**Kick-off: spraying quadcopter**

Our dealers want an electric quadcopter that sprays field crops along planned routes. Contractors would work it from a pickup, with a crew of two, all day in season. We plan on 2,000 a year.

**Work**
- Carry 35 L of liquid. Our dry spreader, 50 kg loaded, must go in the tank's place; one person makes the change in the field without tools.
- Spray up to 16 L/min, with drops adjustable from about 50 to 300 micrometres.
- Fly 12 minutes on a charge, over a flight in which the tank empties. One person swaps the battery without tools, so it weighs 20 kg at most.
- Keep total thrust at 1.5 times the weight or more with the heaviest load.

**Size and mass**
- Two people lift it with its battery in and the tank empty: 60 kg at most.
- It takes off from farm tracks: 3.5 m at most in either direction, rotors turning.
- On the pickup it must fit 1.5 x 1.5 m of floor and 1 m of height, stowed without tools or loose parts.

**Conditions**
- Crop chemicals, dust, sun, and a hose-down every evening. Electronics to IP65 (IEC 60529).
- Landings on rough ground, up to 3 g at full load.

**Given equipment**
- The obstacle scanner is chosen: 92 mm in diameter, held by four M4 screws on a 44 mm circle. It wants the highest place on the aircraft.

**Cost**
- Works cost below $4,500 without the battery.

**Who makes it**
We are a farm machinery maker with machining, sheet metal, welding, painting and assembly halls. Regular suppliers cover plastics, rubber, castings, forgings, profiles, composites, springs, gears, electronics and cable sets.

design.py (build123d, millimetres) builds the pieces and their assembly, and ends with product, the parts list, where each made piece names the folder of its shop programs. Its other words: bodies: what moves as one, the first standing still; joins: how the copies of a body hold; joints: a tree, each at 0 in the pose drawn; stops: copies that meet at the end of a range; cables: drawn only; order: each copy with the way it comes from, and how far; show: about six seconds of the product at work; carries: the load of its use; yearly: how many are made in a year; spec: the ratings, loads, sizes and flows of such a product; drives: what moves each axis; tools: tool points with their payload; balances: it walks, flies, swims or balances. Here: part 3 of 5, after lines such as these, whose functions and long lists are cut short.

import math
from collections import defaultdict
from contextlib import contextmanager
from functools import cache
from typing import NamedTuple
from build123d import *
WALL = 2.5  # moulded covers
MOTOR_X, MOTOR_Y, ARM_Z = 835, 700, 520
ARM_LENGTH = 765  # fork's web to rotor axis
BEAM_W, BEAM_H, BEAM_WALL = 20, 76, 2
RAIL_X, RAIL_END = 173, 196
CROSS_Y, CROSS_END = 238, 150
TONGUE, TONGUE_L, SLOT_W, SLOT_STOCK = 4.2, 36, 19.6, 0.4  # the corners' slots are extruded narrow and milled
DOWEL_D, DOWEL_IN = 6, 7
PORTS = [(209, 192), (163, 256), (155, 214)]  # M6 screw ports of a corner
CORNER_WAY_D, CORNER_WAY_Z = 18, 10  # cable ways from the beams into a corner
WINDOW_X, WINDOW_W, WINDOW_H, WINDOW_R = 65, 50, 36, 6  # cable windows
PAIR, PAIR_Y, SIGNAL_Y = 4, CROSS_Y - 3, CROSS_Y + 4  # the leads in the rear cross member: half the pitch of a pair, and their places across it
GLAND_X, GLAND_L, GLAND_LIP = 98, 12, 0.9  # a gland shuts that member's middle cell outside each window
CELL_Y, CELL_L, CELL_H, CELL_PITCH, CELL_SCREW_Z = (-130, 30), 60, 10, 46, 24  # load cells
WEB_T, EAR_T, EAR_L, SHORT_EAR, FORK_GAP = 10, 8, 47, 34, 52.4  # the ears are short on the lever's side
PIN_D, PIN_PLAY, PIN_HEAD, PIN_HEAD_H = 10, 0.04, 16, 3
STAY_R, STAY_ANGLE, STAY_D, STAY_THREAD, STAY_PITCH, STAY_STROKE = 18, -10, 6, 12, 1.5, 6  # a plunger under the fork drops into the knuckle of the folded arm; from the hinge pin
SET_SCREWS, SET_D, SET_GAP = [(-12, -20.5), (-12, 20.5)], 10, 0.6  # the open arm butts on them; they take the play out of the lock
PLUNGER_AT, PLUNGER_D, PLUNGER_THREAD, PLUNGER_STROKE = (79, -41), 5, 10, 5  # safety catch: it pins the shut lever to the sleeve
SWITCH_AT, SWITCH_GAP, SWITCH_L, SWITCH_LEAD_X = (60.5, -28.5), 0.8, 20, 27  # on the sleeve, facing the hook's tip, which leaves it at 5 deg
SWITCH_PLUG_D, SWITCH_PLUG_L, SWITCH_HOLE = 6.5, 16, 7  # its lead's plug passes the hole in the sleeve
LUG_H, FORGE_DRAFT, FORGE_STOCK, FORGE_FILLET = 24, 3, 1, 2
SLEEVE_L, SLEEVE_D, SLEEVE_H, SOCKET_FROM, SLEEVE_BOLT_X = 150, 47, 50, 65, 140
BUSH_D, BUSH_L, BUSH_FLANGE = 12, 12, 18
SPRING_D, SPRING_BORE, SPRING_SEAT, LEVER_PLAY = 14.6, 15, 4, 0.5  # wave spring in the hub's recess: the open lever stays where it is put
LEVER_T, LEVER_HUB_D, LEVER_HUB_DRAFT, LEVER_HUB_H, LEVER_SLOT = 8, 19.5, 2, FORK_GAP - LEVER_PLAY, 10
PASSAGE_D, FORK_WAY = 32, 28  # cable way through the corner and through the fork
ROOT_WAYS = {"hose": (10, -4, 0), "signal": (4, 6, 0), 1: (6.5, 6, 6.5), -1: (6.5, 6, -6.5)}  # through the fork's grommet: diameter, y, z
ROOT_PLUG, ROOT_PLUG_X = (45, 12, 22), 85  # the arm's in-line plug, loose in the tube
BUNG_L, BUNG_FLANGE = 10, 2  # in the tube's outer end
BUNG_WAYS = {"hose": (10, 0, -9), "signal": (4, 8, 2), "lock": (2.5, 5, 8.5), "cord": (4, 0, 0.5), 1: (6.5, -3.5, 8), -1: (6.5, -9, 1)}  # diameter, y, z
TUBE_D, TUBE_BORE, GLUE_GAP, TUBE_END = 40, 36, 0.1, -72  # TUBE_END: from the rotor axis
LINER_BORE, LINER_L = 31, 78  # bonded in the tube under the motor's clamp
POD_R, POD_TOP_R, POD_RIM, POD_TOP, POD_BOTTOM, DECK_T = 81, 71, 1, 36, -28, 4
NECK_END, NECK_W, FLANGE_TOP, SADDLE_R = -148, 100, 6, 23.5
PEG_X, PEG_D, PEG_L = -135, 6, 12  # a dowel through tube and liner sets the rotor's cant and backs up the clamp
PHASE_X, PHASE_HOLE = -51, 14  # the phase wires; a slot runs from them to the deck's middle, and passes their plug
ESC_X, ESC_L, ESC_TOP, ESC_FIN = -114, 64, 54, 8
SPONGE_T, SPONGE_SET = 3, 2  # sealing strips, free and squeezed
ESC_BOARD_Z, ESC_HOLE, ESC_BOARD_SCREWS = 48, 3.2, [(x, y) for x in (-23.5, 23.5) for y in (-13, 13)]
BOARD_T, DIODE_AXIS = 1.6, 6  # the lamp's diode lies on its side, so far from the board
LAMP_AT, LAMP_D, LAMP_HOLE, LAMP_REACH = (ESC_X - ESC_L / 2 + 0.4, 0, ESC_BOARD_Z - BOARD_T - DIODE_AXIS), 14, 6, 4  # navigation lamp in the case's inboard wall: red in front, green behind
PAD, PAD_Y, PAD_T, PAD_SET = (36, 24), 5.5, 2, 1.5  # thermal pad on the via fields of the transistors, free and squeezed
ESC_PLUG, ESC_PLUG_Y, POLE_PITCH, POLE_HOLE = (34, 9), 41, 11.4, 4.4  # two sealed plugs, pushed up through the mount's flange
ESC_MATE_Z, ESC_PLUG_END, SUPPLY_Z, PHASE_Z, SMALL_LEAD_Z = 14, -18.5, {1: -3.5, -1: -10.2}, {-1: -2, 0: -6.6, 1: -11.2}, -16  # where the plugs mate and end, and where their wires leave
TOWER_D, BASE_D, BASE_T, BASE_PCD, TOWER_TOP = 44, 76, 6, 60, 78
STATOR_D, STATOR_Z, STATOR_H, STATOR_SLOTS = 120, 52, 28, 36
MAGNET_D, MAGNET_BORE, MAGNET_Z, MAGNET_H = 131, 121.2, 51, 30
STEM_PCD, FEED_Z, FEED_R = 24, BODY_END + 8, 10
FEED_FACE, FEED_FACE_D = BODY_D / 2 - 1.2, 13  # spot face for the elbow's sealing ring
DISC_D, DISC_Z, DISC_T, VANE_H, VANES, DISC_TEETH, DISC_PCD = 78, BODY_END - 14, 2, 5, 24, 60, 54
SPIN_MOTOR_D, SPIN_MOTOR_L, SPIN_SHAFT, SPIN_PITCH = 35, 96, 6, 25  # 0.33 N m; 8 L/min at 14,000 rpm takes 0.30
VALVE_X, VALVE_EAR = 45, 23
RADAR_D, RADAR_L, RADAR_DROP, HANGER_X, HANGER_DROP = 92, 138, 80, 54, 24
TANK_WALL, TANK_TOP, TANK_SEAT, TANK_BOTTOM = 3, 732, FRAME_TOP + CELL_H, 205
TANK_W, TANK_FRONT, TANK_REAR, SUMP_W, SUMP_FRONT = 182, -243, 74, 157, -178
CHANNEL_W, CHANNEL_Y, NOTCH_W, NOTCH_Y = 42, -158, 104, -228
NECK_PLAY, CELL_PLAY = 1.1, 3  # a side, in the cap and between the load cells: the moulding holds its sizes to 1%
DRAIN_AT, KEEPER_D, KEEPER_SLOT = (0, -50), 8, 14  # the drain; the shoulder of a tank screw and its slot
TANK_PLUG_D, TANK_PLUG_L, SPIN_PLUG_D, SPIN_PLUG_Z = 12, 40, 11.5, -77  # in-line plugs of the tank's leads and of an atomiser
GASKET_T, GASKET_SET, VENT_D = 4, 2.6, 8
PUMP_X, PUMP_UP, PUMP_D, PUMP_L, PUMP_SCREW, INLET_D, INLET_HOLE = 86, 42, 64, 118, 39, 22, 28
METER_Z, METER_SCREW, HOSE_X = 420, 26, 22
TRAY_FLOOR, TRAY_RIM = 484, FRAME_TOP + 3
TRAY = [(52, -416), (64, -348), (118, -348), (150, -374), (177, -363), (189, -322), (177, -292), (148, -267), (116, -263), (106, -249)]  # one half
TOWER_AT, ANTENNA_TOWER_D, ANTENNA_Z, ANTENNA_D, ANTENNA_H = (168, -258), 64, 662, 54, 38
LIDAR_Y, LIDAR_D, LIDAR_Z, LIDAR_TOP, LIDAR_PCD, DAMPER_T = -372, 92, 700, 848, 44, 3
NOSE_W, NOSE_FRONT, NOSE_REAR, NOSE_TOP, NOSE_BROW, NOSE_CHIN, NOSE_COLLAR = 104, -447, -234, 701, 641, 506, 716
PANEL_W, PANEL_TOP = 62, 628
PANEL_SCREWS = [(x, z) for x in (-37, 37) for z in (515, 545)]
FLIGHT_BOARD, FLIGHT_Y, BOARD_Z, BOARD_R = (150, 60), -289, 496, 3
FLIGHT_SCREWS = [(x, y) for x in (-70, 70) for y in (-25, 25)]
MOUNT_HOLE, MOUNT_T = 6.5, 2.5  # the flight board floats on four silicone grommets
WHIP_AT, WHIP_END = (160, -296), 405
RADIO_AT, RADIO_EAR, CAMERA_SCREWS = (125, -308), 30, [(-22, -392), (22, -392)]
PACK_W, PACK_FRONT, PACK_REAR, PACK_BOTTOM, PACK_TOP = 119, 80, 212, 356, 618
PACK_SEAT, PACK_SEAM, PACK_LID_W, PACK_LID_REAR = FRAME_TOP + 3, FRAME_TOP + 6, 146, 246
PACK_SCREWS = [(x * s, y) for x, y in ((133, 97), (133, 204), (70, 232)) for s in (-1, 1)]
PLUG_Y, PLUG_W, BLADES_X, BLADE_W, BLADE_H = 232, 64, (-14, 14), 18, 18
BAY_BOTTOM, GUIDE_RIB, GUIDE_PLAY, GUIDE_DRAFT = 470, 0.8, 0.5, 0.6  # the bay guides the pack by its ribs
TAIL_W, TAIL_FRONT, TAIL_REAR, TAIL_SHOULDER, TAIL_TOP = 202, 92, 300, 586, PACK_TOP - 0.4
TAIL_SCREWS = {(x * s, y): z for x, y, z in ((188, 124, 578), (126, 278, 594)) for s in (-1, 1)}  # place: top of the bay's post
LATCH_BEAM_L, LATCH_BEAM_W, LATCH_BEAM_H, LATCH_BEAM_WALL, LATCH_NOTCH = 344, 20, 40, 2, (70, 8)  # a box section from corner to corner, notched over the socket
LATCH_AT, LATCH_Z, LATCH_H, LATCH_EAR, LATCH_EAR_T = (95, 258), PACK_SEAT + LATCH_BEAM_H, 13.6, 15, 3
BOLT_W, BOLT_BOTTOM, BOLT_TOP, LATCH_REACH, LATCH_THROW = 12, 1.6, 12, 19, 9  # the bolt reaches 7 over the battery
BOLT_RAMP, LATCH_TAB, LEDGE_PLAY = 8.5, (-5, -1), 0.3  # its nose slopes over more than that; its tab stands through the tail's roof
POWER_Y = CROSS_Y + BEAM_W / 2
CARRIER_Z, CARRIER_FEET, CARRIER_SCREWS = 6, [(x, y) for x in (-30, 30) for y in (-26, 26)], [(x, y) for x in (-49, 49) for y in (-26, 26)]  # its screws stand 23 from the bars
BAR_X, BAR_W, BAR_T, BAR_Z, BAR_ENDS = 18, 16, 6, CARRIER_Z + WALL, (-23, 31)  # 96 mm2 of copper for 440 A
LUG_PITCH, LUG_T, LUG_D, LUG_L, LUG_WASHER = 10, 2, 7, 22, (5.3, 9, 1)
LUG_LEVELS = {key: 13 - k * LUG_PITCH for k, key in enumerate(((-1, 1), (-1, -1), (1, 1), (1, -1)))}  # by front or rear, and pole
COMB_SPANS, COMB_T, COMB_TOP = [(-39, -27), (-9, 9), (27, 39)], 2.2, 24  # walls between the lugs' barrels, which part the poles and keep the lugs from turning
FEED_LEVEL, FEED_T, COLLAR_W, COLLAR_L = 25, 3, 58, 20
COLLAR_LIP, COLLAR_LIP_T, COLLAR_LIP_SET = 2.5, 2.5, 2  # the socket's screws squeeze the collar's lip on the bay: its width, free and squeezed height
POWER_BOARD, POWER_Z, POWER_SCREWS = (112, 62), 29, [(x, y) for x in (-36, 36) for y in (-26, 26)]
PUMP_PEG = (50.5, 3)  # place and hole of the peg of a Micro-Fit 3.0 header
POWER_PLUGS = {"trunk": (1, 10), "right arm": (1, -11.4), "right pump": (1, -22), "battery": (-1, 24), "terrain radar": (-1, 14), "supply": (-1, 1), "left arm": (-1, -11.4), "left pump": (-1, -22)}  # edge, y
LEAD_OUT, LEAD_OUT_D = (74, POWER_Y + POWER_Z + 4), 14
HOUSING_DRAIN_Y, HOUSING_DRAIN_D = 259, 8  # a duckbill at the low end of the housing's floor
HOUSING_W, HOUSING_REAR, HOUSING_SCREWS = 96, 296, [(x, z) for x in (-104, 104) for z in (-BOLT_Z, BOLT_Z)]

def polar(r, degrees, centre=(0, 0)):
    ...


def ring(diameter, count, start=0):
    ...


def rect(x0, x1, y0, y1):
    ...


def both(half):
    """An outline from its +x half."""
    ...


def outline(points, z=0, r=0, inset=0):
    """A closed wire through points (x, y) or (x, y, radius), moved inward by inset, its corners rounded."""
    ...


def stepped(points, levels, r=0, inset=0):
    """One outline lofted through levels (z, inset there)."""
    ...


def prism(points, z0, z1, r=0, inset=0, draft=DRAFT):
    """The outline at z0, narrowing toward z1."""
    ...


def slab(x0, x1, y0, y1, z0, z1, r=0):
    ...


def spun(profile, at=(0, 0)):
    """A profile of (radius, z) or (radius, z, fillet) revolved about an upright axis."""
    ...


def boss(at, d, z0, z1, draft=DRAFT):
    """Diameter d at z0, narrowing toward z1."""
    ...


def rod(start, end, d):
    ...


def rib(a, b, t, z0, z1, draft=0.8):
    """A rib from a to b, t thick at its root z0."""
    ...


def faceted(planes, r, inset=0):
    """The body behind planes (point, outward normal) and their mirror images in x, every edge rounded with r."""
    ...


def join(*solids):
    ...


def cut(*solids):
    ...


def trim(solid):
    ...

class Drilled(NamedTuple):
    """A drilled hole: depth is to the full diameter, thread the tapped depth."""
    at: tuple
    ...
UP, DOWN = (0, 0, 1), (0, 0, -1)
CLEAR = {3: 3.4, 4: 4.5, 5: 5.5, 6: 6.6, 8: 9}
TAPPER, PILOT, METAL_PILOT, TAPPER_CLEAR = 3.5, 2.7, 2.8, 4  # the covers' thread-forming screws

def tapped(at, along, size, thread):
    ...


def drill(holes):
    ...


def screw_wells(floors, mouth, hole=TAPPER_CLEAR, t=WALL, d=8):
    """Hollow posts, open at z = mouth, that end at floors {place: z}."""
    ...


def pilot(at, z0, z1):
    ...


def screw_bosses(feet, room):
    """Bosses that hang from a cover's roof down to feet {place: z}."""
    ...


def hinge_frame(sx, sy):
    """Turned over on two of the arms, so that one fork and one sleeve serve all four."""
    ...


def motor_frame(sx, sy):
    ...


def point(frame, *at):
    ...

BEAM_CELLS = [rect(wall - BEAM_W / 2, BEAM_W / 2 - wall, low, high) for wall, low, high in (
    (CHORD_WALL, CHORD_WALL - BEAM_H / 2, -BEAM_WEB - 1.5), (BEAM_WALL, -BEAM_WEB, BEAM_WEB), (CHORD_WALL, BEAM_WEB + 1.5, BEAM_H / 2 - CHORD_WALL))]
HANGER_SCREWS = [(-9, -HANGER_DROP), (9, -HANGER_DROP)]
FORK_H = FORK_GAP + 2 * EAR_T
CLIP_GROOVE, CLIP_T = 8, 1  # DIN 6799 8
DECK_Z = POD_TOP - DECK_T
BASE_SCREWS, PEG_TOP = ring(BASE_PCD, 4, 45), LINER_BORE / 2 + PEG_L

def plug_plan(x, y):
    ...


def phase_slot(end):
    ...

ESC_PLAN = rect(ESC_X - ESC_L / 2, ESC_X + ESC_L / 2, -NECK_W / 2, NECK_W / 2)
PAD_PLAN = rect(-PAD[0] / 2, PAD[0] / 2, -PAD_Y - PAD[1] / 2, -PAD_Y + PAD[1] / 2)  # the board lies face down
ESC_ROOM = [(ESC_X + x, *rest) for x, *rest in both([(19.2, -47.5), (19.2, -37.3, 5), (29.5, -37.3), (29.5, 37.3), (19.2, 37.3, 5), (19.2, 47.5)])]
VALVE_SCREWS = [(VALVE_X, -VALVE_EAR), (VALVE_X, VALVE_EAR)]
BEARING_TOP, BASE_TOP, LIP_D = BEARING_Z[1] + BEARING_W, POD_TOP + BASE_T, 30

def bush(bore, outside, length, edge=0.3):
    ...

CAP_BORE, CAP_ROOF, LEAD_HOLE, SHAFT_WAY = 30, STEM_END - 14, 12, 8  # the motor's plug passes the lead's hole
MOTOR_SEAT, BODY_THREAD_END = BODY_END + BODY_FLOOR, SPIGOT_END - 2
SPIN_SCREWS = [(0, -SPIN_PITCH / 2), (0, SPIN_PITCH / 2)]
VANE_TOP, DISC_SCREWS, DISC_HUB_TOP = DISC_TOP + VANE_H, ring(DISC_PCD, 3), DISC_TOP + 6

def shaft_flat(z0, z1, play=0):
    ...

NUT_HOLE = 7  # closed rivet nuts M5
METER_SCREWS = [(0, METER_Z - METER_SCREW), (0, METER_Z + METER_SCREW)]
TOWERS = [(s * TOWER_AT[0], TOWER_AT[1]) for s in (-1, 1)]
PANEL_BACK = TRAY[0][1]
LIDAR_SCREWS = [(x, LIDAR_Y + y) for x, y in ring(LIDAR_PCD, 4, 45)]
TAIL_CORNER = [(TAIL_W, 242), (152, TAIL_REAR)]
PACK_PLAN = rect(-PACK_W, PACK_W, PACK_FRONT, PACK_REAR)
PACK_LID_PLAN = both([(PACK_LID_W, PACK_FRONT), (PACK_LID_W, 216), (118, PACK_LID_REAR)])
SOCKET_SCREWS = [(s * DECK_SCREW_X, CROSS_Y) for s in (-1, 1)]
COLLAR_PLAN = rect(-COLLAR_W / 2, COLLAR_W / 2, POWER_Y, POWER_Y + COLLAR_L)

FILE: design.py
def tail_body(inset=0):
    return faceted([((TAIL_W, 0, PACK_SEAT), (1, 0, 0.03)), ((0, TAIL_REAR, PACK_SEAT), (0, 1, 0.015)), ((*TAIL_CORNER[0], PACK_SEAT), (62, 50, 2.4)), ((0, TAIL_FRONT, PACK_SEAT), (0, -1, 0.03)),
                    ((TAIL_W, 0, TAIL_SHOULDER), (1, 0, 1)), ((0, TAIL_REAR, TAIL_SHOULDER + 8), (0, 1, 1)), ((*TAIL_CORNER[0], TAIL_SHOULDER), (62, 50, 80)), ((0, 0, TAIL_TOP), UP), ((0, 0, 500), DOWN)], 10, inset)


LATCHES = both([LATCH_AT])
LATCH_EARS = [(s * LATCH_EAR, -2) for s in (-1, 1)]
LATCH_SCREWS = [(x + dx, y + dy) for x, y in LATCHES for dx, dy in LATCH_EARS]
LATCH_BEAM_HOLES = [*(Drilled((x, y - LATCH_AT[1], LATCH_BEAM_H), DOWN, NUT_HOLE, LATCH_BEAM_WALL + 1) for x, y in LATCH_SCREWS),
                    *(Drilled((x, y - LATCH_AT[1], 0), UP, CLEAR[6], LATCH_BEAM_WALL + 1) for x, y in both(PORTS[1:2]))]


def make_latch_beam():
    """Its ends are mitred, so that a driver reaches the screws in its floor."""
    half, (notch_w, notch_h) = LATCH_BEAM_L / 2, LATCH_NOTCH
    with BuildPart() as carrier:
        with BuildSketch(Plane.YZ):
            with Locations((0, LATCH_BEAM_H / 2)):
                Rectangle(LATCH_BEAM_W, LATCH_BEAM_H)
                Rectangle(LATCH_BEAM_W - 2 * LATCH_BEAM_WALL, LATCH_BEAM_H - 2 * LATCH_BEAM_WALL, mode=Mode.SUBTRACT)
        extrude(amount=half, both=True)
        trim(Plane.XZ * prism(both([(half, 0), (half - LATCH_BEAM_H, LATCH_BEAM_H)]), -LATCH_BEAM_W, LATCH_BEAM_W, draft=0))
        cut(slab(-notch_w / 2, notch_w / 2, -LATCH_BEAM_W, LATCH_BEAM_W, 0, notch_h))
        drill(LATCH_BEAM_HOLES)
    return carrier.part


def tail_opening(more=0):
    return prism([(x, y - 20 * (y == PACK_FRONT)) for x, y in PACK_LID_PLAN], PACK_SEAT - 1, TAIL_TOP + 1, r=10, inset=-1 - more, draft=-1)


def tab_slots(more=0):
    return [prism(rect(x - BOLT_W / 2, x + BOLT_W / 2, y + LATCH_TAB[0], y + LATCH_TAB[1] + LATCH_THROW), TAIL_TOP - WALL - 0.5, TAIL_TOP + 1, r=1, inset=-1 - more, draft=-2) for x, y in LATCHES]


@cache
def tail_outside():
    with BuildPart() as tail:
        join(tail_body())
        split(bisect_by=Plane.XY.offset(PACK_SEAT))
        cut(tail_opening())
    return tail.part


def make_tail_cover():
    with BuildPart() as tail:
        add(tail_outside())
        cut(tail_body(WALL))
        screw_bosses(TAIL_SCREWS, tail_body(1))
        cut(*tab_slots())
    return tail.part


BARS = {1: -BAR_X, -1: BAR_X}  # plus, minus
BAR_HOLES = [*(tapped((0, y, BAR_T), DOWN, 5, BAR_T + 2) for y in LUG_LEVELS.values()), tapped((0, FEED_LEVEL, BAR_T), DOWN, 6, BAR_T + 2)]
CARRIER_PLAN = both([(54, -31), (54, -21), (40, -21), (40, 21), (54, 21), (54, 31)])


def make_bus_bar():
    with BuildPart() as bar:
        join(slab(-BAR_W / 2, BAR_W / 2, *BAR_ENDS, 0, BAR_T))
        drill(BAR_HOLES)
    return bar.part


def make_bar_carrier():
    with BuildPart() as carrier:
        join(prism(CARRIER_PLAN, CARRIER_Z, BAR_Z, r=3), rib((0, -28), (0, 28), 2, BAR_Z - 1, BAR_Z + BAR_T + 1))  # the rib parts the poles
        join(*(rib((x0, y + LUG_PITCH / 2), (x1, y + LUG_PITCH / 2), COMB_T, BAR_Z - 1, COMB_TOP, 0.6) for x0, x1 in COMB_SPANS for y in sorted(LUG_LEVELS.values())[:-1]))
        join(*(boss(at, 4, CARRIER_Z + 1, 0) for at in CARRIER_FEET), *(boss(at, 8, CARRIER_Z + 1, 0) for at in CARRIER_SCREWS), *(boss(at, 7.6, BAR_Z - 1, POWER_Z, 0.8) for at in POWER_SCREWS))
        cut(*(boss(at, TAPPER_CLEAR, BAR_Z + 1, -1, -0.8) for at in CARRIER_SCREWS), *(pilot(at, POWER_Z + 1, BAR_Z + 2) for at in POWER_SCREWS))
        cut(*(boss((x, hole.at[1]), CLEAR[hole.tap], CARRIER_Z - 1, BAR_Z + 1, 0) for x in BARS.values() for hole in BAR_HOLES))
    return carrier.part


HOUSING_PLAN, HOUSING_DEPTH = rect(-HOUSING_W, HOUSING_W, -37, 37), HOUSING_REAR - POWER_Y - SPONGE_SET
HOUSING_HOLES = [Drilled((x, -37, y - POWER_Y - SPONGE_SET), (0, 1, 0), d, 5) for x, y, d in (*both([(*LEAD_OUT, LEAD_OUT_D)]), (0, HOUSING_DRAIN_Y, HOUSING_DRAIN_D))]


def housing_notch(more=0):
    """For the collar of the battery's feed."""
    return prism(rect(-COLLAR_W / 2, COLLAR_W / 2, 33, 42), COLLAR_L - SPONGE_SET + more, -1, inset=-more, draft=-0.8)


def housing_moulding():
    """z rearward from its seal."""
    with BuildPart() as housing:
        join(stepped(HOUSING_PLAN, [(0, 0), (HOUSING_DEPTH - 4, 1), (HOUSING_DEPTH, 4)], r=7), prism(rect(-HOUSING_W - 15, HOUSING_W + 15, -34, 34), 0, 3, r=6))
        join(*(rib((x, -28), (x, 28), 2, HOUSING_DEPTH - 1, HOUSING_DEPTH + 3, 3) for x in range(-80, 81, 16)), *(boss(at, 8, 1, -SPONGE_SET) for at in HOUSING_SCREWS))
        cut(stepped(HOUSING_PLAN, [(-1, 0), (HOUSING_DEPTH - 5, 1), (HOUSING_DEPTH - WALL, 3)], r=7, inset=WALL), housing_notch())
        cut(*(boss(at, TAPPER_CLEAR, 4, -SPONGE_SET - 1, -0.8) for at in HOUSING_SCREWS))
    return housing.part


def make_rear_housing():
    with BuildPart() as housing:
        add(housing_moulding())
        drill(HOUSING_HOLES)
    return housing.part


PACK_DRAFT, PACK_BOSS_TOP = 0.8, PACK_SEAM + 14
PLUG_SCREWS = [(s * (PLUG_W / 2 + 18), PLUG_Y) for s in (-1, 1)]
PLUG_NOTCH = rect(-PLUG_W / 2 - 12, PLUG_W / 2 + 12, PLUG_Y - 13, 260)


PACK_VENTS, PACK_VENT_Z = range(-84, 85, 24), (378, 452)  # air for the potted cells, between the ribs

PACK_DRAINS = both([(PACK_W - 12, PACK_FRONT + 7.5), (PACK_W - 12, PACK_REAR - 7.5)])


def pack_vents(s, reach=0):
    """The slots of the front (-1) or the rear (1) wall."""
    wall = Plane((0, PACK_REAR if s > 0 else PACK_FRONT, 0), (-s, 0, 0), (0, s, 0))
    return [wall * prism(rect(x - 2.5, x + 2.5, *PACK_VENT_Z), -6.2, 1 + reach, r=2, draft=-1) for x in PACK_VENTS]


def make_battery_case():
    with BuildPart() as case:
        join(prism(PACK_PLAN, PACK_SEAM, PACK_BOTTOM, r=12, draft=PACK_DRAFT), prism(PACK_LID_PLAN, PACK_SEAM, PACK_SEAT, r=10))
        for s, y in ((-1, PACK_FRONT), (1, PACK_REAR)):  # ribs that guide it in the bay
            join(*(prism(rect(x - 3, x + 3, *sorted((y - 6 * s, y + GUIDE_RIB * s))), PACK_SEAM, PACK_BOTTOM + 4, draft=GUIDE_DRAFT) for x in range(-96, 97, 24)))
            join(*(prism(rect(*sorted((s * (PACK_W - 6), s * (PACK_W + GUIDE_RIB))), at - 3, at + 3), PACK_SEAM, PACK_BOTTOM + 4, draft=GUIDE_DRAFT) for at in range(PACK_FRONT + 30, PACK_REAR - 20, 24)))
        cut(prism(PACK_PLAN, PACK_SEAM + 1, PACK_BOTTOM + 3, r=12, inset=WALL, draft=PACK_DRAFT), prism(PLUG_NOTCH, PACK_SEAT - 1, PACK_SEAM + 1, r=3, draft=0))
        cut(*pack_vents(-1), *pack_vents(1), *(boss(at, 3.5, PACK_BOTTOM - 1, PACK_BOTTOM + 3.5, -1.5) for at in PACK_DRAINS))
        join(*(boss(at, 7.6, PACK_SEAT + 1, PACK_BOSS_TOP) for at in PACK_SCREWS + PLUG_SCREWS))
        cut(*(pilot(at, PACK_BOSS_TOP + 1, PACK_SEAM - 1) for at in PACK_SCREWS + PLUG_SCREWS))
    return case.part


GRIP = rect(-70, 70, 118, 182)


def pack_lid_body(inset=0):
    return stepped(PACK_LID_PLAN, [(PACK_SEAM - bool(inset), 0), (PACK_TOP - 3 - inset / 2, 1), (PACK_TOP - inset, 3.5 - inset / 2)], r=10, inset=inset)


def ledges(more=0):
    """Two recesses in the lid's rear edge, on whose floors the latches bear"""
    floor = LATCH_Z + BOLT_BOTTOM - LEDGE_PLAY
    return [prism(rect(x - BOLT_W / 2, x + BOLT_W / 2, y - LATCH_REACH, y), floor - more, PACK_TOP + 1, r=1, inset=-2 - more, draft=-2) for x, y in LATCHES]


BUTTON_AT = (100, 150)
HANDLE_SCREWS = [(s * 54, 150) for s in (-1, 1)]


def make_battery_lid():
    with BuildPart() as lid:
        add(pack_lid_body())
        cut(pack_lid_body(WALL), prism(PLUG_NOTCH, PACK_SEAM - 1, PACK_SEAM + 14, r=3, inset=12))
        join(prism(GRIP, PACK_TOP - 1, PACK_TOP - 24 - WALL, r=14, inset=0.3 - WALL, draft=8))
        join(*(wall & pack_lid_body(1) for wall in ledges(WALL)))
        cut(prism(GRIP, PACK_TOP + 1, PACK_TOP - 24, r=14, draft=8), *ledges())
        screw_wells(dict.fromkeys(PACK_SCREWS, PACK_BOSS_TOP), PACK_TOP)
        cut(*(boss(at, CLEAR[4], PACK_TOP - 28, PACK_TOP - 23, 0) for at in HANDLE_SCREWS), boss(BUTTON_AT, 16.2, PACK_TOP - 4, PACK_TOP + 1, 0))
    return lid.part


# ---------------------------------------------------------------- circuit boards

def centred(size):
    return rect(-size[0] / 2, size[0] / 2, -size[1] / 2, size[1] / 2)


ESC_BOARD = both([(17.8, -46, 2), (17.8, -36, 2), (27.8, -36, 2), (27.8, 36, 2), (17.8, 36, 2), (17.8, 46, 2)])
ESC_SUPPLY, ESC_PHASES = {k: (k * POLE_PITCH, -ESC_PLUG_Y) for k in (-1, 1)}, {k: (k * POLE_PITCH, ESC_PLUG_Y) for k in (-1, 0, 1)}


def board(plan, screws, d, poles=()):
    with BuildPart() as pcb:
        with BuildSketch():
            add(Face(outline(plan, r=BOARD_R)))
            for at, hole in (dict.fromkeys(screws, d) | dict.fromkeys(poles, POLE_HOLE)).items():
                with Locations(at):
                    Circle(hole / 2, mode=Mode.SUBTRACT)
        extrude(amount=BOARD_T)
    return pcb.part


def make_flight_board():
    return board(centred(FLIGHT_BOARD), FLIGHT_SCREWS, MOUNT_HOLE)


def make_distribution_board():
    with BuildPart() as bare:
        add(board(centred(POWER_BOARD), POWER_SCREWS, TAPPER_CLEAR))
        with Locations(*((s * PUMP_PEG[0], POWER_PLUGS["left pump"][1], BOARD_T) for s in (-1, 1))):
            Hole(PUMP_PEG[1] / 2)
    return bare.part


def make_controller_board():
    return board(ESC_BOARD, ESC_BOARD_SCREWS, ESC_HOLE, [*ESC_SUPPLY.values(), *ESC_PHASES.values()])


# ---------------------------------------------------------------- standard parts

HEADS = {"ISO4762": {3: 5.5, 4: 7, 5: 8.5, 6: 10, 8: 13}, "ISO7380": {5: 9.5, 6: 10.5, 8: 14}, "ISO10642": {8: 17.9}, "TAPPING": {2.2: 4.2, 3.5: 6.6}}
NUTS = {4: (7, 3.2, 5), 5: (8, 4.7, 6.2), 6: (10, 5.2, 7)}  # ISO 10511: across flats, hexagon, height


def make_screw(standard, d, length):
    r, head = d / 2, HEADS[standard][d] / 2
    shank = [(0, -length), (0.76 * r, -length), (r, 0.12 * d - length)]
    profile = {"ISO4762": [*shank, (r, 0), (head, 0), (head, 0.9 * d), (head - 0.08 * d, d), (0, d)],
               "ISO7380": [*shank, (r, 0), (head, 0), (head, 0.08 * d), (0.9 * head, 0.24 * d), (0.7 * head, 0.42 * d), (0.41 * head, 0.55 * d), (0, 0.55 * d)],
               "ISO10642": [*shank, (r, r - head), (head, 0), (0, 0)],
               "TAPPING": [(0, -length), (0.2 * r, -length), (r, 0.8 * d - length), (r, 0), (head, 0), (head, 0.48 * d), (0.68 * head, 0.83 * d), (0, 0.83 * d)]}[standard]
    with BuildPart() as screw:
        join(spun(profile))
        with BuildSketch(Plane.XY.offset(profile[-1][1])):
            if standard == "TAPPING":
                Rectangle(d, 0.25 * d)
                Rectangle(0.25 * d, d)
            else:
                RegularPolygon((0.4 if standard == "ISO4762" else 0.31) * d, 6, major_radius=False)
        extrude(amount=-(0.55 if standard == "ISO4762" else 0.35) * d, mode=Mode.SUBTRACT)
    return screw.part


def make_lock_nut(d):
    flats, hexagon, height = NUTS[d]
    with BuildPart() as nut:
        with BuildSketch():
            RegularPolygon(flats / 2, 6, major_radius=False)
        extrude(amount=hexagon)
        join(boss((0, 0), 0.94 * flats, hexagon, height, 15))
        Cylinder(d / 2, 3 * height, mode=Mode.SUBTRACT)
    return nut.part


def make_washer(bore, outside, t):
    return bush(bore, outside, t, 0)


def make_e_clip():
    with BuildPart() as clip:
        with BuildSketch():
            Circle(8)
            Circle(CLIP_GROOVE / 2, mode=Mode.SUBTRACT)
            Polygon((0, -3.3), (3, -3.3), (9, -5), (9, 5), (3, 3.3), (0, 3.3), align=None, mode=Mode.SUBTRACT)
        extrude(amount=CLIP_T)
    return clip.part


def round_part(profile):
    with BuildPart() as part:
        join(spun(profile))
    return part.part


def straight_pin(d, length):
    r = d / 2
    return round_part([(0, 0), (r - 0.8, 0), (r, 0.8), (r, length - 0.8), (r - 0.8, length), (0, length)])


JOINT_GRIP = SLOT_W + 2 * TONGUE


def make_spring_pin():
    r = DOWEL_D / 2 + 0.02
    return round_part([(r - 1.2, 0), (r - 0.4, 0), (r, -1.2), (r, 1.2 - JOINT_GRIP), (r - 0.4, -JOINT_GRIP), (r - 1.2, -JOINT_GRIP)])


def make_stop_screw():
    return block(spun([(0, 0), (SET_D / 2, 0), (SET_D / 2, -9.4), (4.4, -10), (0, -10)]), less=[prism(ring(5.8, 6), 1, -3.9, draft=0)])


def make_lever_spring():
    return make_washer(PIN_D + 1, SPRING_D, SPRING_SEAT + LEVER_PLAY)


def make_hinge_bush():
    return round_part([(PIN_D / 2 + 0.02, 1), (BUSH_FLANGE / 2, 1), (BUSH_FLANGE / 2, 0), (BUSH_D / 2 + 0.017, 0), (BUSH_D / 2 + 0.017, 0.5 - BUSH_L), (BUSH_D / 2 - 0.3, -BUSH_L), (PIN_D / 2 + 0.02, -BUSH_L)])


def make_o_ring(bore, cord):
    with BuildPart() as seal:
        Torus((bore + cord) / 2, cord / 2)
    return seal.part


NUT_FLANGE = 1.2


def make_tank_grommet():
    """Squeezed between the tank's hole and a pump's spigot or the drain plug."""
    bore, r = INLET_D / 2 - 0.45, INLET_HOLE / 2 + 0.3
    return round_part([(bore, NUT_FLANGE), (r + 3, NUT_FLANGE), (r + 3, 0), (r, 0), (r, -TANK_WALL - 0.1), (r + 0.5, -TANK_WALL - 0.4), (r - 1, -TANK_WALL - 3), (bore, -TANK_WALL - 3)])


def make_lamp_lens():
    """Its short light pipe ends in front of the diode on the controller board, on the same axis."""
    r = LAMP_HOLE / 2 - 0.05
    return round_part([(0, 3), (LAMP_D / 2 - 2, 2.6, 3), (LAMP_D / 2, 0), (r, 0), (r, 0.6 - LAMP_REACH), (r - 0.4, -LAMP_REACH), (0, -LAMP_REACH)])


def make_tank_vent():
    r = VENT_D / 2 + 0.15
    return round_part([(2.5, -3), (7, -3, 1), (7, 0), (r, 0), (r, 3), (r + 0.5, 3.2), (r - 0.8, 6), (2.5, 6)])


def make_rivet_nut():
    return round_part([(2.5, NUT_FLANGE), (5, NUT_FLANGE), (5, 0), (NUT_HOLE / 2, 0), (NUT_HOLE / 2, -15), (0, -15), (0, -13), (2.5, -13)])


# ---------------------------------------------------------------- bought units

def arm_tube(sx, sy):
    """Carbon tube, cut and drilled by its maker; in the pod's coordinates."""
    bolt = motor_frame(sx, sy).inverse() * hinge_frame(sx, sy)
    with BuildPart() as tube:
        with BuildSketch(Plane.YZ.offset(SOCKET_FROM - ARM_LENGTH)):
            Circle(TUBE_D / 2)
            Circle(TUBE_BORE / 2, mode=Mode.SUBTRACT)
        extrude(amount=ARM_LENGTH - SOCKET_FROM + TUBE_END)
        cut(boss((PEG_X, 0), PEG_D + 0.1, 10, 25, 0), rod(point(bolt, SLEEVE_BOLT_X, 0, -30), point(bolt, SLEEVE_BOLT_X, 0, 30), 5.2))
    return tube.part


def make_stator():
    top = STATOR_Z + STATOR_H
    with BuildPart() as stator:
        join(spun([(TOWER_D / 2 + 0.03, BASE_TOP), (BASE_D / 2 - 1, BASE_TOP), (BASE_D / 2 - 1, STATOR_Z + 6), (42, STATOR_Z + 6), (42, STATOR_Z), (46, STATOR_Z), (46, top), (42, top),
                   (42, STATOR_Z + 12), (27, STATOR_Z + 12), (27, 74), (TOWER_D / 2 + 0.03, 74)]))  # carrier and yoke
        join(spun([(45.5, STATOR_Z - 4, 3), (57.5, STATOR_Z - 4, 3), (57.5, top + 4, 3), (45.5, top + 4, 3)]))  # windings
        with BuildSketch(Plane.XY.offset(STATOR_Z)):
            Circle(STATOR_D / 2)
            Circle(56, mode=Mode.SUBTRACT)
            with PolarLocations(STATOR_D / 2, STATOR_SLOTS):
                Rectangle(4, 2.5, mode=Mode.SUBTRACT)
        extrude(amount=STATOR_H)
        cut(*bores(BASE_SCREWS, 6, BASE_TOP, BASE_TOP + 14), *bores(ring(70, 4), 13, BASE_TOP, top))  # screws; windows for the cooling air
    return stator.part


def make_magnet_ring():
    with BuildPart() as rotor:
        with BuildSketch(Plane.XY.offset(MAGNET_Z)):
            Circle(MAGNET_D / 2 - 0.03)
            Circle(MAGNET_BORE / 2, mode=Mode.SUBTRACT)
            with PolarLocations(MAGNET_BORE / 2, 42):
                Rectangle(5, 1, mode=Mode.SUBTRACT)
        extrude(amount=MAGNET_H)
    return rotor.part


def make_lock_switch():
    return block(boss((0, 0), 5, 0, SWITCH_L, 0), boss((0, 0), 4, 0, SWITCH_L + 5, 0))


def make_switch_plug():
    r = SWITCH_PLUG_D / 2
    return round_part([(1.99, 0), (r, 0), (r, SWITCH_PLUG_L - 4), (2, SWITCH_PLUG_L), (0, SWITCH_PLUG_L), (0, 5.2), (1.99, 5.2)])


def make_switch_grommet():
    r = SWITCH_HOLE / 2
    return round_part([(1.25, 0), (r + 0.3, 0), (r + 0.2, -3), (r - 0.3, -4), (1.25, -4)])


def make_switch_nut():
    return block(prism(ring(8, 6), 0, 2.5, draft=0), less=bores([(0, 0)], 5, 0, 2.5))


CHEEK = (LUG_H - LEVER_SLOT) / 2


def make_plunger_body():
    """z up from the lug's face."""
    return block(boss((0, 0), PLUNGER_THREAD, -CHEEK, 1, 0), prism(ring(13.8, 6), 0, 11, draft=0),
                 less=[boss((0, 0), PLUNGER_D + 0.1, -CHEEK, 11, 0), boss((0, 0), 8, 1, 3 + PLUNGER_STROKE, 0)])


def make_plunger_pin():
    r, tip = PLUNGER_D / 2, -CHEEK - PLUNGER_STROKE
    return round_part([(0, tip), (r - 0.5, tip), (r, tip + 0.5), (r, 1), (3.9, 1), (3.9, 3), (r, 3), (r, 11.2), (5, 11.2), (5, 15, 2), (10.5, 18, 1), (10.5, 23, 2), (0, 23)])


STAY_TIP = SLEEVE_H / 2 - FORK_H / 2


def make_stay_body():
    """z out from the ear's face."""
    return block(boss((0, 0), STAY_THREAD, -EAR_T, 1, 0), prism(ring(16.2, 6), 0, 13, draft=0),
                 less=[boss((0, 0), STAY_D + 0.1, -EAR_T, 13, 0), boss((0, 0), 9, 1, 3 + STAY_STROKE, 0)])


def make_stay_pin():
    r, collar, knob = STAY_D / 2, 1 + STAY_STROKE, 13.2 + STAY_STROKE
    return round_part([(0, STAY_TIP), (r - 0.5, STAY_TIP), (r, STAY_TIP + 0.5), (r, collar), (4.4, collar), (4.4, collar + 2), (r, collar + 2), (r, knob), (6, knob), (6, knob + 4, 2),
                       (12.5, knob + 7, 1), (12.5, knob + 12, 2), (0, knob + 12)])


def block(*solids, less=()):
    with BuildPart() as unit:
        join(*solids)
        if less:
            cut(*less)
    return unit.part


def bores(spots, d, z0, z1):
    return [boss(at, d, z0, z1, 0) for at in spots]


def make_thermal_pad():
    return block(prism(PAD_PLAN, 0, PAD_T, r=2, draft=0))


def make_controller_seal():
    """A strip round the room of the case, over the flange and the saddle."""
    band = prism(ESC_ROOM, FLANGE_TOP, ESC_TOP, r=2.5, inset=-2.3, draft=0) - prism(ESC_ROOM, FLANGE_TOP, ESC_TOP, r=2.5, inset=SPONGE_T - 2.3, draft=0)
    under, over = (rod((NECK_END, 0, 0), (-POD_R, 0, 0), 2 * (SADDLE_R + t)) for t in (0, SPONGE_T))
    return block(band & over, band & prism(ESC_PLAN, FLANGE_TOP, FLANGE_TOP + SPONGE_T, draft=0), less=[under])


def esc_socket(poles):
    """In the pod's coordinates; its posts are soldered through the board."""
    posts = [(ESC_X + x, -y) for x, y in poles.values()]
    return block(prism(plug_plan(ESC_X, posts[0][1]), ESC_MATE_Z, ESC_BOARD_Z - BOARD_T, r=2, draft=0), *bores(posts, POLE_HOLE - 0.2, ESC_BOARD_Z - 3, ESC_BOARD_Z + 0.8),
                 less=bores(posts, 5, ESC_MATE_Z, ESC_MATE_Z + 15))


def esc_plug(poles):
    posts = [(ESC_X + x, -y) for x, y in poles.values()]
    return block(prism(plug_plan(ESC_X, posts[0][1]), ESC_PLUG_END, ESC_MATE_Z, r=2, inset=0.1, draft=0),
                 *(spun([(0, ESC_MATE_Z - 1), (2.51, ESC_MATE_Z - 1), (2.51, ESC_MATE_Z + 14, 1), (0, ESC_MATE_Z + 14)], at) for at in posts))


def inline_plug(d):  # both halves, mated
    return round_part([(0, 0), (d / 4, 0), (d / 2 - 1, 8), (d / 2 - 1, 15), (d / 2, 15), (d / 2, 25), (d / 2 - 1, 25), (d / 2 - 1, TANK_PLUG_L - 8), (d / 4, TANK_PLUG_L), (0, TANK_PLUG_L)])


def make_atomiser_motor():
    top = MOTOR_SEAT + SPIN_MOTOR_L
    return block(boss((0, 0), SPIN_MOTOR_D, MOTOR_SEAT, top, 0), less=[boss((0, 0), 7.06, MOTOR_SEAT, top - 4, 0), boss((0, 0), 17, MOTOR_SEAT + 10, top - 12, 0), *bores(SPIN_SCREWS, 3, MOTOR_SEAT, MOTOR_SEAT + 6)])


def make_atomiser_rotor():
    top = MOTOR_SEAT + SPIN_MOTOR_L
    return block(boss((0, 0), 7, DISC_HUB_TOP, top - 4.2, 0), boss((0, 0), 16, MOTOR_SEAT + 10.2, top - 12.2, 0), shaft_flat(DISC_Z + 0.2, DISC_HUB_TOP), boss((0, 0), 4, DISC_Z + 0.2, DISC_Z - 7, 0))


VALVE_IN, VALVE_OUT, ELBOW_X = POD_BOTTOM + 2, (53, 0, -148), FEED_FACE + 7.5


def make_spray_valve():
    return block(slab(VALVE_X - 12, VALVE_X + 12, -VALVE_EAR - 6, VALVE_EAR + 6, POD_BOTTOM - 3, POD_BOTTOM, 5), slab(28, 62, -17, 17, -78, POD_BOTTOM - 1, 6), slab(27, 58, -15, 15, -116, -77, 8),
                 rod((52, 0, -84), (66, 0, -84), 14), boss(VALVE_OUT[:2], 15, -110, -134, 0), boss(VALVE_OUT[:2], 9, -130, VALVE_OUT[2], 0), boss((VALVE_X, 0), 11, POD_BOTTOM - 1, VALVE_IN, 0),
                 less=[*bores(VALVE_SCREWS, TAPPER_CLEAR, POD_BOTTOM - 4, POD_BOTTOM), boss((VALVE_X, 0), 7, VALVE_IN, -100, 0), slab(VALVE_X - 4, 56, -4, 4, -106, -98, 3), boss(VALVE_OUT[:2], 6, -100, VALVE_OUT[2], 0)])


def make_feed_elbow():
    return block(rod((FEED_FACE - 6, 0, FEED_Z), (FEED_FACE + 1, 0, FEED_Z), 8), rod((FEED_FACE, 0, FEED_Z), (ELBOW_X + 5, 0, FEED_Z), 11), boss((ELBOW_X, 0), 9, FEED_Z, FEED_Z + 16, 0),
                 less=[rod((FEED_FACE - 7, 0, FEED_Z), (ELBOW_X + 2, 0, FEED_Z), 5.5), boss((ELBOW_X, 0), 6, FEED_Z, FEED_Z + 17, 0)])


PUMP_SCREWS, PUMP_FLANGE, PUMP_OUT, PUMP_PORT_Z = [(-PUMP_SCREW, 0), (PUMP_SCREW, 0)], NUT_FLANGE + 5, 46, 22


def pump_outlet(sx, r):
    return -sx * 0.6 * r, 0.8 * r, PUMP_PORT_Z


def pump(sx):
    """Its strainer reaches into the tank; the outlet points inward and up."""
    outlet = [pump_outlet(sx, r) for r in (15, PUMP_OUT)]
    return block(prism([(-PUMP_SCREW - 7, -7, 6), (0, -30, 26), (PUMP_SCREW + 7, -7, 6), (PUMP_SCREW + 7, 7, 6), (0, 30, 26), (-PUMP_SCREW - 7, 7, 6)], NUT_FLANGE, PUMP_FLANGE, draft=0),
                 spun([(0, -24), (INLET_D / 2 - 0.1, -24, 2), (INLET_D / 2 - 0.1, 3), (24, 3), (24, 10), (30, 12), (30, 34), (24, 36), (24, 44), (PUMP_D / 2 + 2, 44), (PUMP_D / 2 + 2, 52), (PUMP_D / 2, 52),
                       (PUMP_D / 2, PUMP_L - 12), (PUMP_D / 2 + 1.2, PUMP_L - 12), (PUMP_D / 2 + 1.2, PUMP_L, 5), (0, PUMP_L)]), rod(*outlet, 13),
                 less=[spun([(0, -22), (8, -22), (8, 15), (22, 15), (22, 29), (4.03, 29), (4.03, 60), (0, 60)]), rod(*outlet, 8), *bores(PUMP_SCREWS, CLEAR[5], 0, 8),
                       *(slab(x - 0.6, x + 0.6, -12, 12, -20, -5) for x in (-5, -2.5, 0, 2.5, 5))])


SPREADER_PLUG = [(-10, -177, 180), (10, -175, 188)]


def make_spreader_plug():
    """Hangs capped on its lead while the aircraft sprays."""
    return block(Plane(SPREADER_PLUG[0], z_dir=Vector(SPREADER_PLUG[1]) - SPREADER_PLUG[0]) * spun([(0, 0), (3, 0), (6, 7), (6, 21, 1), (0, 21)]))


def make_pump_impeller():
    return block(boss((0, 0), 40, 26, 28.8, 0), boss((0, 0), 8, 22, 59.8, 0), *(rib(polar(7, a), polar(19, a + 35), 2, 27, 16, 0) for a in range(0, 360, 60)))


METER_BACK = CHANNEL_Y - NUT_FLANGE
METER_Y = METER_BACK - 14


def make_flow_meter():
    return block(slab(-36, 36, METER_BACK - 28, METER_BACK, METER_Z - 19, METER_Z + 19, 5), slab(-8, 8, METER_BACK - 5, METER_BACK, METER_Z - 33, METER_Z + 33),
                 *(boss((s * HOSE_X, METER_Y), 13, METER_Z - 30, METER_Z + 30, 0) for s in (-1, 1)),
                 less=[*(rod((x, METER_BACK + 1, z), (x, METER_BACK - 6, z), CLEAR[5]) for x, z in METER_SCREWS), *(boss((s * HOSE_X, METER_Y), 8, METER_Z - 31, METER_Z + 31, 0) for s in (-1, 1))])


CELL_SCREWS = [(0, -CELL_PITCH / 2), (0, CELL_PITCH / 2)]


def make_load_cell():
    """Its ends are screwed to the rail; the middle carries the tank on a saddle, and a flared tab guides it in and keeps it down."""
    tab, top = TANK_W + NUT_FLANGE + CELL_PLAY - RAIL_X, CELL_SCREW_Z + 9
    flared = [(tab, 1), (tab + 3, 1), (tab + 3, top), (tab + 6, top + 6), (tab + 3.5, top + 7), (tab, top + 1)]
    return block(slab(-9, 9, -CELL_L / 2, CELL_L / 2, 0, 4, 4), slab(-9, tab + 3, -16, 16, 1, CELL_H - 2, 2), slab(-9, 2, -16, 16, 1, CELL_H, 2), Plane.XZ * prism(flared, -12, 12, draft=0),
                 less=[*bores(CELL_SCREWS, TAPPER_CLEAR, 0, 5), Plane.YZ * slab(-KEEPER_SLOT / 2, KEEPER_SLOT / 2, CELL_SCREW_Z - KEEPER_D / 2 - 0.4, CELL_SCREW_Z + KEEPER_D / 2 + 0.4, tab - 1, tab + 4, 4)])


def make_tank_screw():
    """Its shoulder seats on the rivet nut and is free in the tab's slot, so that the cells alone carry the weight."""
    neck = 2 * CELL_PLAY + 3
    return round_part([(0, -10), (2, -10), (2.5, -9.5), (2.5, 0), (KEEPER_D / 2, 0), (KEEPER_D / 2, neck), (8, neck), (8, neck + 5, 1), (0, neck + 5)])


def make_drain_plug():
    r = INLET_D / 2 - 0.1
    return block(spun([(0, -TANK_WALL - 4), (r, -TANK_WALL - 4, 1), (r, NUT_FLANGE), (r + 4, NUT_FLANGE), (r + 4, NUT_FLANGE + 2), (0, NUT_FLANGE + 2)]), slab(-14, 14, -2, 2, NUT_FLANGE + 1, 15, 1.5))


LIDAR_SEAT = LIDAR_Z + DAMPER_T


def make_lidar():
    r = LIDAR_D / 2
    return block(spun([(0, LIDAR_SEAT), (r - 4, LIDAR_SEAT), (r - 4, NOSE_COLLAR - 4), (r + 2, NOSE_COLLAR - 4), (r + 2, NOSE_COLLAR + 10, 1.5), (r, NOSE_COLLAR + 12), (r, LIDAR_TOP, r - 1), (0, LIDAR_TOP)], (0, LIDAR_Y)),
                 less=bores(LIDAR_SCREWS, 4, LIDAR_SEAT, LIDAR_SEAT + 9))


def make_front_radar():
    return block(slab(-PANEL_W / 2, PANEL_W / 2, NOSE_FRONT, PANEL_BACK, NOSE_CHIN, PANEL_TOP, 3), slab(-43, 43, PANEL_BACK - 4, PANEL_BACK, NOSE_CHIN + 2, 552),
                 less=[rod((x, PANEL_BACK + 1, z), (x, PANEL_BACK - 5, z), CLEAR[4]) for x, z in PANEL_SCREWS])


def make_camera():
    """Pilot's camera between two lamps."""
    z, back = TRAY_FLOOR + 9, PANEL_BACK - 1
    return block(slab(-46, 46, back - 5, CAMERA_SCREWS[0][1] + 10, TRAY_FLOOR - 7, TRAY_FLOOR, 6), slab(-17, 17, back - 14, back, TRAY_FLOOR - 2, NOSE_CHIN - 2, 5), rod((0, back, z), (0, back - 19, z), 16),
                 *(rod((s * 44, back, z - 2), (s * 44, back - 12, z - 2), 26) for s in (-1, 1)),
                 less=[*bores(CAMERA_SCREWS, 4, TRAY_FLOOR - 7, TRAY_FLOOR), rod((0, back - 17, z), (0, back - 20, z), 11), *(rod((s * 44, back - 10, z - 2), (s * 44, back - 13, z - 2), 20) for s in (-1, 1))])


def make_antenna():
    return block(spun([(0, 0), (ANTENNA_D / 2, 0), (ANTENNA_D / 2 - 2, ANTENNA_H, 6), (0, ANTENNA_H)]), less=bores([(-14, 0), (14, 0)], 4, 0, 9))


WHIP_STUD = 12


def make_link_antenna():
    """z up from the tray's floor."""
    end = WHIP_END - TRAY_FLOOR
    return round_part([(0, end), (4.5, end, 3), (5, -14), (6, -12), (6, 0), (3, 0), (3, WHIP_STUD), (0, WHIP_STUD)])


def make_board_damper():
    return round_part([(1.8, 0), (4.5, 0), (4.5, MOUNT_T), (MOUNT_HOLE / 2, MOUNT_T), (MOUNT_HOLE / 2, MOUNT_T + BOARD_T), (3.9, MOUNT_T + BOARD_T), (3.4, 2 * MOUNT_T + BOARD_T), (1.8, 2 * MOUNT_T + BOARD_T)])


def make_radio():
    return block(slab(-23, 23, -22, 22, 0, 18, 3), slab(-RADIO_EAR - 5, RADIO_EAR + 5, -6, 6, 0, 2, 3), less=bores([(-RADIO_EAR, 0), (RADIO_EAR, 0)], TAPPER_CLEAR, 0, 3))


def make_terrain_radar():
    """z along the rear brace, y up from its axis."""
    lug, r, end = HANGER_X - 2, RADAR_D / 2, RADAR_L / 2
    return block(spun([(0, -end), (r, -end, 3), (r, 10 - end), (r - 2, 10 - end), (r - 2, end - 10), (r, end - 10), (r, end, 3), (0, end)], (0, -RADAR_DROP)),
                 *(slab(-16, 16, -42, -HANGER_DROP + 7, s * (lug - 12), s * lug, 4) for s in (-1, 1)), less=[b for s in (-1, 1) for b in bores(HANGER_SCREWS, 4, s * lug, s * (lug - 10))])


def make_cell_pack():
    floor = PACK_BOTTOM + 3
    return block(slab(6.5 - PACK_W, PACK_W - 6.5, PACK_FRONT + 6.5, PACK_REAR - 6.5, floor, 572, 8), slab(-90, 90, 96, 196, 572, 580, 3),
                 less=[slab(x - 0.5, x + 0.5, PACK_FRONT, PACK_REAR, floor + 4, 568) for x in range(-100, 101, 25)])


SOCKET_TOP, FEED_END = PACK_SEAT + 6, ARM_Z + FEED_LEVEL - 7
FEED_Y = POWER_Y + BAR_Z + BAR_T
BATTERY_LEAD = (20, POWER_Y + 4)


def make_battery_plug():
    """The live half: its contacts lie deep in two slots that no finger enters."""
    return block(slab(-PLUG_W / 2, PLUG_W / 2, PLUG_Y - 9, PLUG_Y + 9, SOCKET_TOP + 1, PACK_BOSS_TOP + 14, 2), slab(-56, 56, PLUG_Y - 6, PLUG_Y + 6, PACK_BOSS_TOP, PACK_BOSS_TOP + 3, 3),
                 less=[*bores(PLUG_SCREWS, TAPPER_CLEAR, PACK_BOSS_TOP, PACK_BOSS_TOP + 4),
                       *(stepped(rect(x - BLADE_W / 2, x + BLADE_W / 2, PLUG_Y - 1.5, PLUG_Y + 1.5), [(SOCKET_TOP, -2), (SOCKET_TOP + 3, -0.1), (SOCKET_TOP + BLADE_H + 2, -0.1)]) for x in BLADES_X)])


def feed_tails():
    return [slab(-x - BAR_W / 2, -x + BAR_W / 2, FEED_Y, FEED_Y + FEED_T, FEED_END, SOCKET_TOP) for x in BARS.values()]


def collar_lip(height, more=0):
    return prism(COLLAR_PLAN, PACK_SEAT, PACK_SEAT + height, 2, -COLLAR_LIP - more, 0)

def make_battery_socket():
    """Two floating blades, and two flat tails that reach down to the bus bars."""
    return block(slab(1 - PLUG_W / 2, PLUG_W / 2 - 1, PLUG_Y - 9, POWER_Y, PACK_SEAT, SOCKET_TOP, 2) + prism(COLLAR_PLAN, PACK_SEAT, SOCKET_TOP, 2, -COLLAR_LIP - 1.5, 0) - collar_lip(COLLAR_LIP_SET, 0.5),
                 slab(-42.5, 42.5, CROSS_Y - 5, CROSS_Y + 4, PACK_SEAT, PACK_SEAT + 2, 2),
                 *(slab(x - BLADE_W / 2, x + BLADE_W / 2, PLUG_Y - 1.5, PLUG_Y + 1.5, PACK_SEAT, SOCKET_TOP + BLADE_H) for x in BLADES_X), *feed_tails(),
                 less=[*bores(SOCKET_SCREWS, TAPPER_CLEAR, PACK_SEAT, PACK_SEAT + 3), *(rod((-x, FEED_Y - 1, ARM_Z + FEED_LEVEL), (-x, FEED_Y + 4, ARM_Z + FEED_LEVEL), CLEAR[6]) for x in BARS.values())])


def make_feed_collar():
    return block(prism(COLLAR_PLAN, ARM_Z + 33, PACK_SEAT, r=2, draft=0), collar_lip(COLLAR_LIP_T), less=[*feed_tails(), boss(BATTERY_LEAD, 3, ARM_Z, SOCKET_TOP, 0)])


def make_cable_lug():
    return block(slab(-4.3, 8, -4.3, 4.3, 0, LUG_T, 2), rod((7, 0, LUG_D / 2), (LUG_L, 0, LUG_D / 2), LUG_D), less=bores([(0, 0)], 5.3, 0, LUG_T))


def make_housing_seal():
    return block(prism(HOUSING_PLAN, 0, SPONGE_T, r=7, inset=0.1, draft=0), less=[prism(HOUSING_PLAN, 0, SPONGE_T, r=7, inset=SPONGE_T + 0.1, draft=0), slab(-COLLAR_W / 2, COLLAR_W / 2, 0, 40, 0, SPONGE_T)])


GRIP_FLOOR = PACK_TOP - 24


def make_battery_handle():
    (x, y), top = HANDLE_SCREWS[1], PACK_TOP + 4
    return block(*(boss(at, 12, GRIP_FLOOR, top - 3, 0) for at in HANDLE_SCREWS), slab(-x - 7, x + 7, y - 8, y + 8, top - 6, top, 6), less=bores(HANDLE_SCREWS, 4, GRIP_FLOOR, GRIP_FLOOR + 10))


def make_battery_button():
    return round_part([(0, -20), (8, -20), (8, 0), (9.5, 0), (9, 1.5), (0, 1.5)])


def make_latch_case():
    """It stands on the beam, and its ears on the flanges of two rivet nuts."""
    half, w = LATCH_BEAM_W / 2, BOLT_W / 2 + 0.1
    return block(slab(-9, 9, -half, half, 0, LATCH_H, 1), slab(-LATCH_EAR - 6, LATCH_EAR + 6, -half, half, NUT_FLANGE, NUT_FLANGE + LATCH_EAR_T, 3),
                 less=[slab(-w, w, -half, half, BOLT_BOTTOM - 0.1, BOLT_TOP + 0.1), slab(-2.1, 2.1, LATCH_TAB[0], LATCH_TAB[1] + LATCH_THROW, BOLT_TOP, LATCH_H), *bores(LATCH_EARS, CLEAR[5], 0, 5)])


def make_latch_bolt():
    """The battery's flange lands on its 48 deg nose and pushes it back; a finger draws it by the tab, and its catch keeps it back while the pack is lifted."""
    side = [(-LATCH_REACH, BOLT_BOTTOM), (8, BOLT_BOTTOM), (8, BOLT_TOP), (BOLT_RAMP - LATCH_REACH, BOLT_TOP), (-LATCH_REACH, BOLT_BOTTOM + 1)]
    return block(Plane.YZ * prism(side, -BOLT_W / 2, BOLT_W / 2, draft=0), slab(-2, 2, *LATCH_TAB, BOLT_TOP - 1, LATCH_H + 1),
                 slab(-BOLT_W / 2, BOLT_W / 2, *LATCH_TAB, LATCH_H + 0.2, TAIL_TOP - LATCH_Z + 10, 1.5))


def make_button_nut():
    return block(prism(ring(22, 6), 0, 3, draft=0), less=bores([(0, 0)], 16, 0, 3))


def make_phase_grommet():
    """Split; pushed up into the slot, it shuts what the motor's base leaves open."""
    plan = phase_slot(3 - BASE_D / 2)
    return block(prism(plan, DECK_Z - 1, POD_TOP, inset=-0.4, draft=0), prism(plan, DECK_Z - 2, DECK_Z, inset=-2, draft=0), less=bores([(PHASE_X, 0)], 10, DECK_Z - 2, POD_TOP))


def make_lid_seal():
    def plan(inset):
        top = TRAY_RIM + SPONGE_T
        return [prism(both(TRAY), TRAY_RIM, top, 7, inset, 0), *bores(TOWERS, ANTENNA_TOWER_D - 2 * inset, TRAY_RIM, top)]
    return block(*plan(0.1), less=plan(3.1))


def make_window_grommet():
    window = rect(-WINDOW_W / 2, WINDOW_W / 2, -WINDOW_H / 2, WINDOW_H / 2)
    layers = [(1, 0, -2.5), (0, -BEAM_WALL, 0), (-BEAM_WALL, -BEAM_WALL - 1, -0.4)]  # flange, lining, lip: from, to, inset
    return block(*(prism(window, z0, z1, WINDOW_R, inset, 0) for z0, z1, inset in layers), less=[prism(window, 2, -5, WINDOW_R, 1.1, 0)])


LOW, HIGH = ARM_Z - CORNER_WAY_Z, ARM_Z + CORNER_WAY_Z


def beam_gland(sx):
    """Split, with two lips, and squeezed in the cell round two pairs and a signal lead; the right one also takes the trunk."""
    ways = [(6.5, PAIR_Y, z + k * PAIR) for z in (LOW, HIGH) for k in (-1, 1)] + [(4, SIGNAL_Y, LOW)] + [(6, SIGNAL_Y, HIGH)] * (sx < 0)
    cell, ends = [(CROSS_Y + y, ARM_Z + z) for y, z in BEAM_CELLS[1]], (sx * GLAND_X, sx * (GLAND_X + GLAND_L))
    lips = [(sx * (GLAND_X + GLAND_L * k / 4), -GLAND_LIP if k % 2 else -0.1) for k in range(5)]
    return block(Plane.YZ * stepped(cell, lips), less=[Plane.YZ * boss((y, z), d, *ends, 0) for d, y, z in ways])


def make_housing_drain():
    """Its flange lies under the floor; the lips of its bill open outward only."""
    r = HOUSING_DRAIN_D / 2
    bill = Solid.make_loft([outline(rect(-r, r, -w, w), z, 0.5) for z, w in ((1, r), (11, 0.8))])
    return block(wall_grommet(HOUSING_DRAIN_D, 5), bill, less=[boss((0, 0), 5, 0, 4, 0), slab(-2.5, 2.5, -0.1, 0.1, 0, 11), slab(-r - 1, r + 1, -0.8, 0.8, -WALL - 2, -WALL)])


def make_lead_grommet():
    r = LEAD_HOLE / 2
    return round_part([(2.5, -8), (r - 0.3, -8), (r + 0.6, -6.5), (r + 0.6, 0), (r + 1, 0), (r + 1, 2), (2.5, 2)])


def wall_grommet(hole, bore):
    """Its flange lies on z = 0, and the wall below."""
    r = hole / 2
    return round_part([(bore / 2, 1.5), (r + 2, 1.5), (r + 2, 0), (r, 0), (r, -WALL - 0.1), (r + 0.6, -WALL - 0.1), (r - 0.3, -WALL - 1.5), (bore / 2, -WALL - 1.5)])


def make_tube_bung():
    """Grips the leads and the hose beyond their slack, so that folding pulls on no plug; its flange bears on the liner."""
    return block(boss((0, 0), LINER_BORE + 1, -BUNG_L, 1, 0), boss((0, 0), TUBE_BORE, 0, BUNG_FLANGE, 0), less=[boss((y, z), d, -BUNG_L, BUNG_FLANGE, 0) for d, y, z in BUNG_WAYS.values()])


def root_grommet(hose):
    """Lines and seals the fork's way, and anchors what crosses the hinge; its flange lies behind the web."""
    back = -WEB_T - 2
    return block(boss((0, 0), FORK_WAY + 0.6, back, 0, 0), boss((0, 0), PASSAGE_D - 0.4, back, -WEB_T, 0),
                 less=[boss((y, z), d, back, 0, 0) for lead, (d, y, z) in ROOT_WAYS.items() if hose or lead != "hose"])


def make_root_plug():  # both halves, mated
    (length, w, h), y = ROOT_PLUG, ROOT_WAYS["signal"][1]
    return block(stepped(rect(y - w / 2, y + w / 2, -h / 2, h / 2), [(0, 1), (6, 0), (length - 6, 0), (length, 1)], r=5))


# ---------------------------------------------------------------- where each copy stands, and the order of assembly

PLACES, BODIES, JOINS, ORDER, SCREWS = defaultdict(list), defaultdict(list, frame=[]), [], [], {}
HERE, STEPS = Location(), [ORDER]
X, Y, BACK = (1, 0, 0), (0, 1, 0), (-1, 0, 0)
HANDS = {1: "Left", -1: "Right"}


def place(name, at, body):
    PLACES[name].append(at)
    BODIES[body].append(f"{name}-{len(PLACES[name])}")
    return BODIES[body][-1]


def step(copies, come=None, travel=40, **more):
    STEPS[-1].append({"put": list(copies), **({"from": list(come), "travel": travel} if come else {}), **more})


def put(name, at=HERE, come=None, travel=40, body="frame", to=None, **more):
    """One copy, coming from a direction of the product; to: the copy that it is joined to, and how."""
    copy = place(name, at, body)
    step([copy], come, travel, **more)
    if to:
        JOINS.append([copy, *to])
    return copy
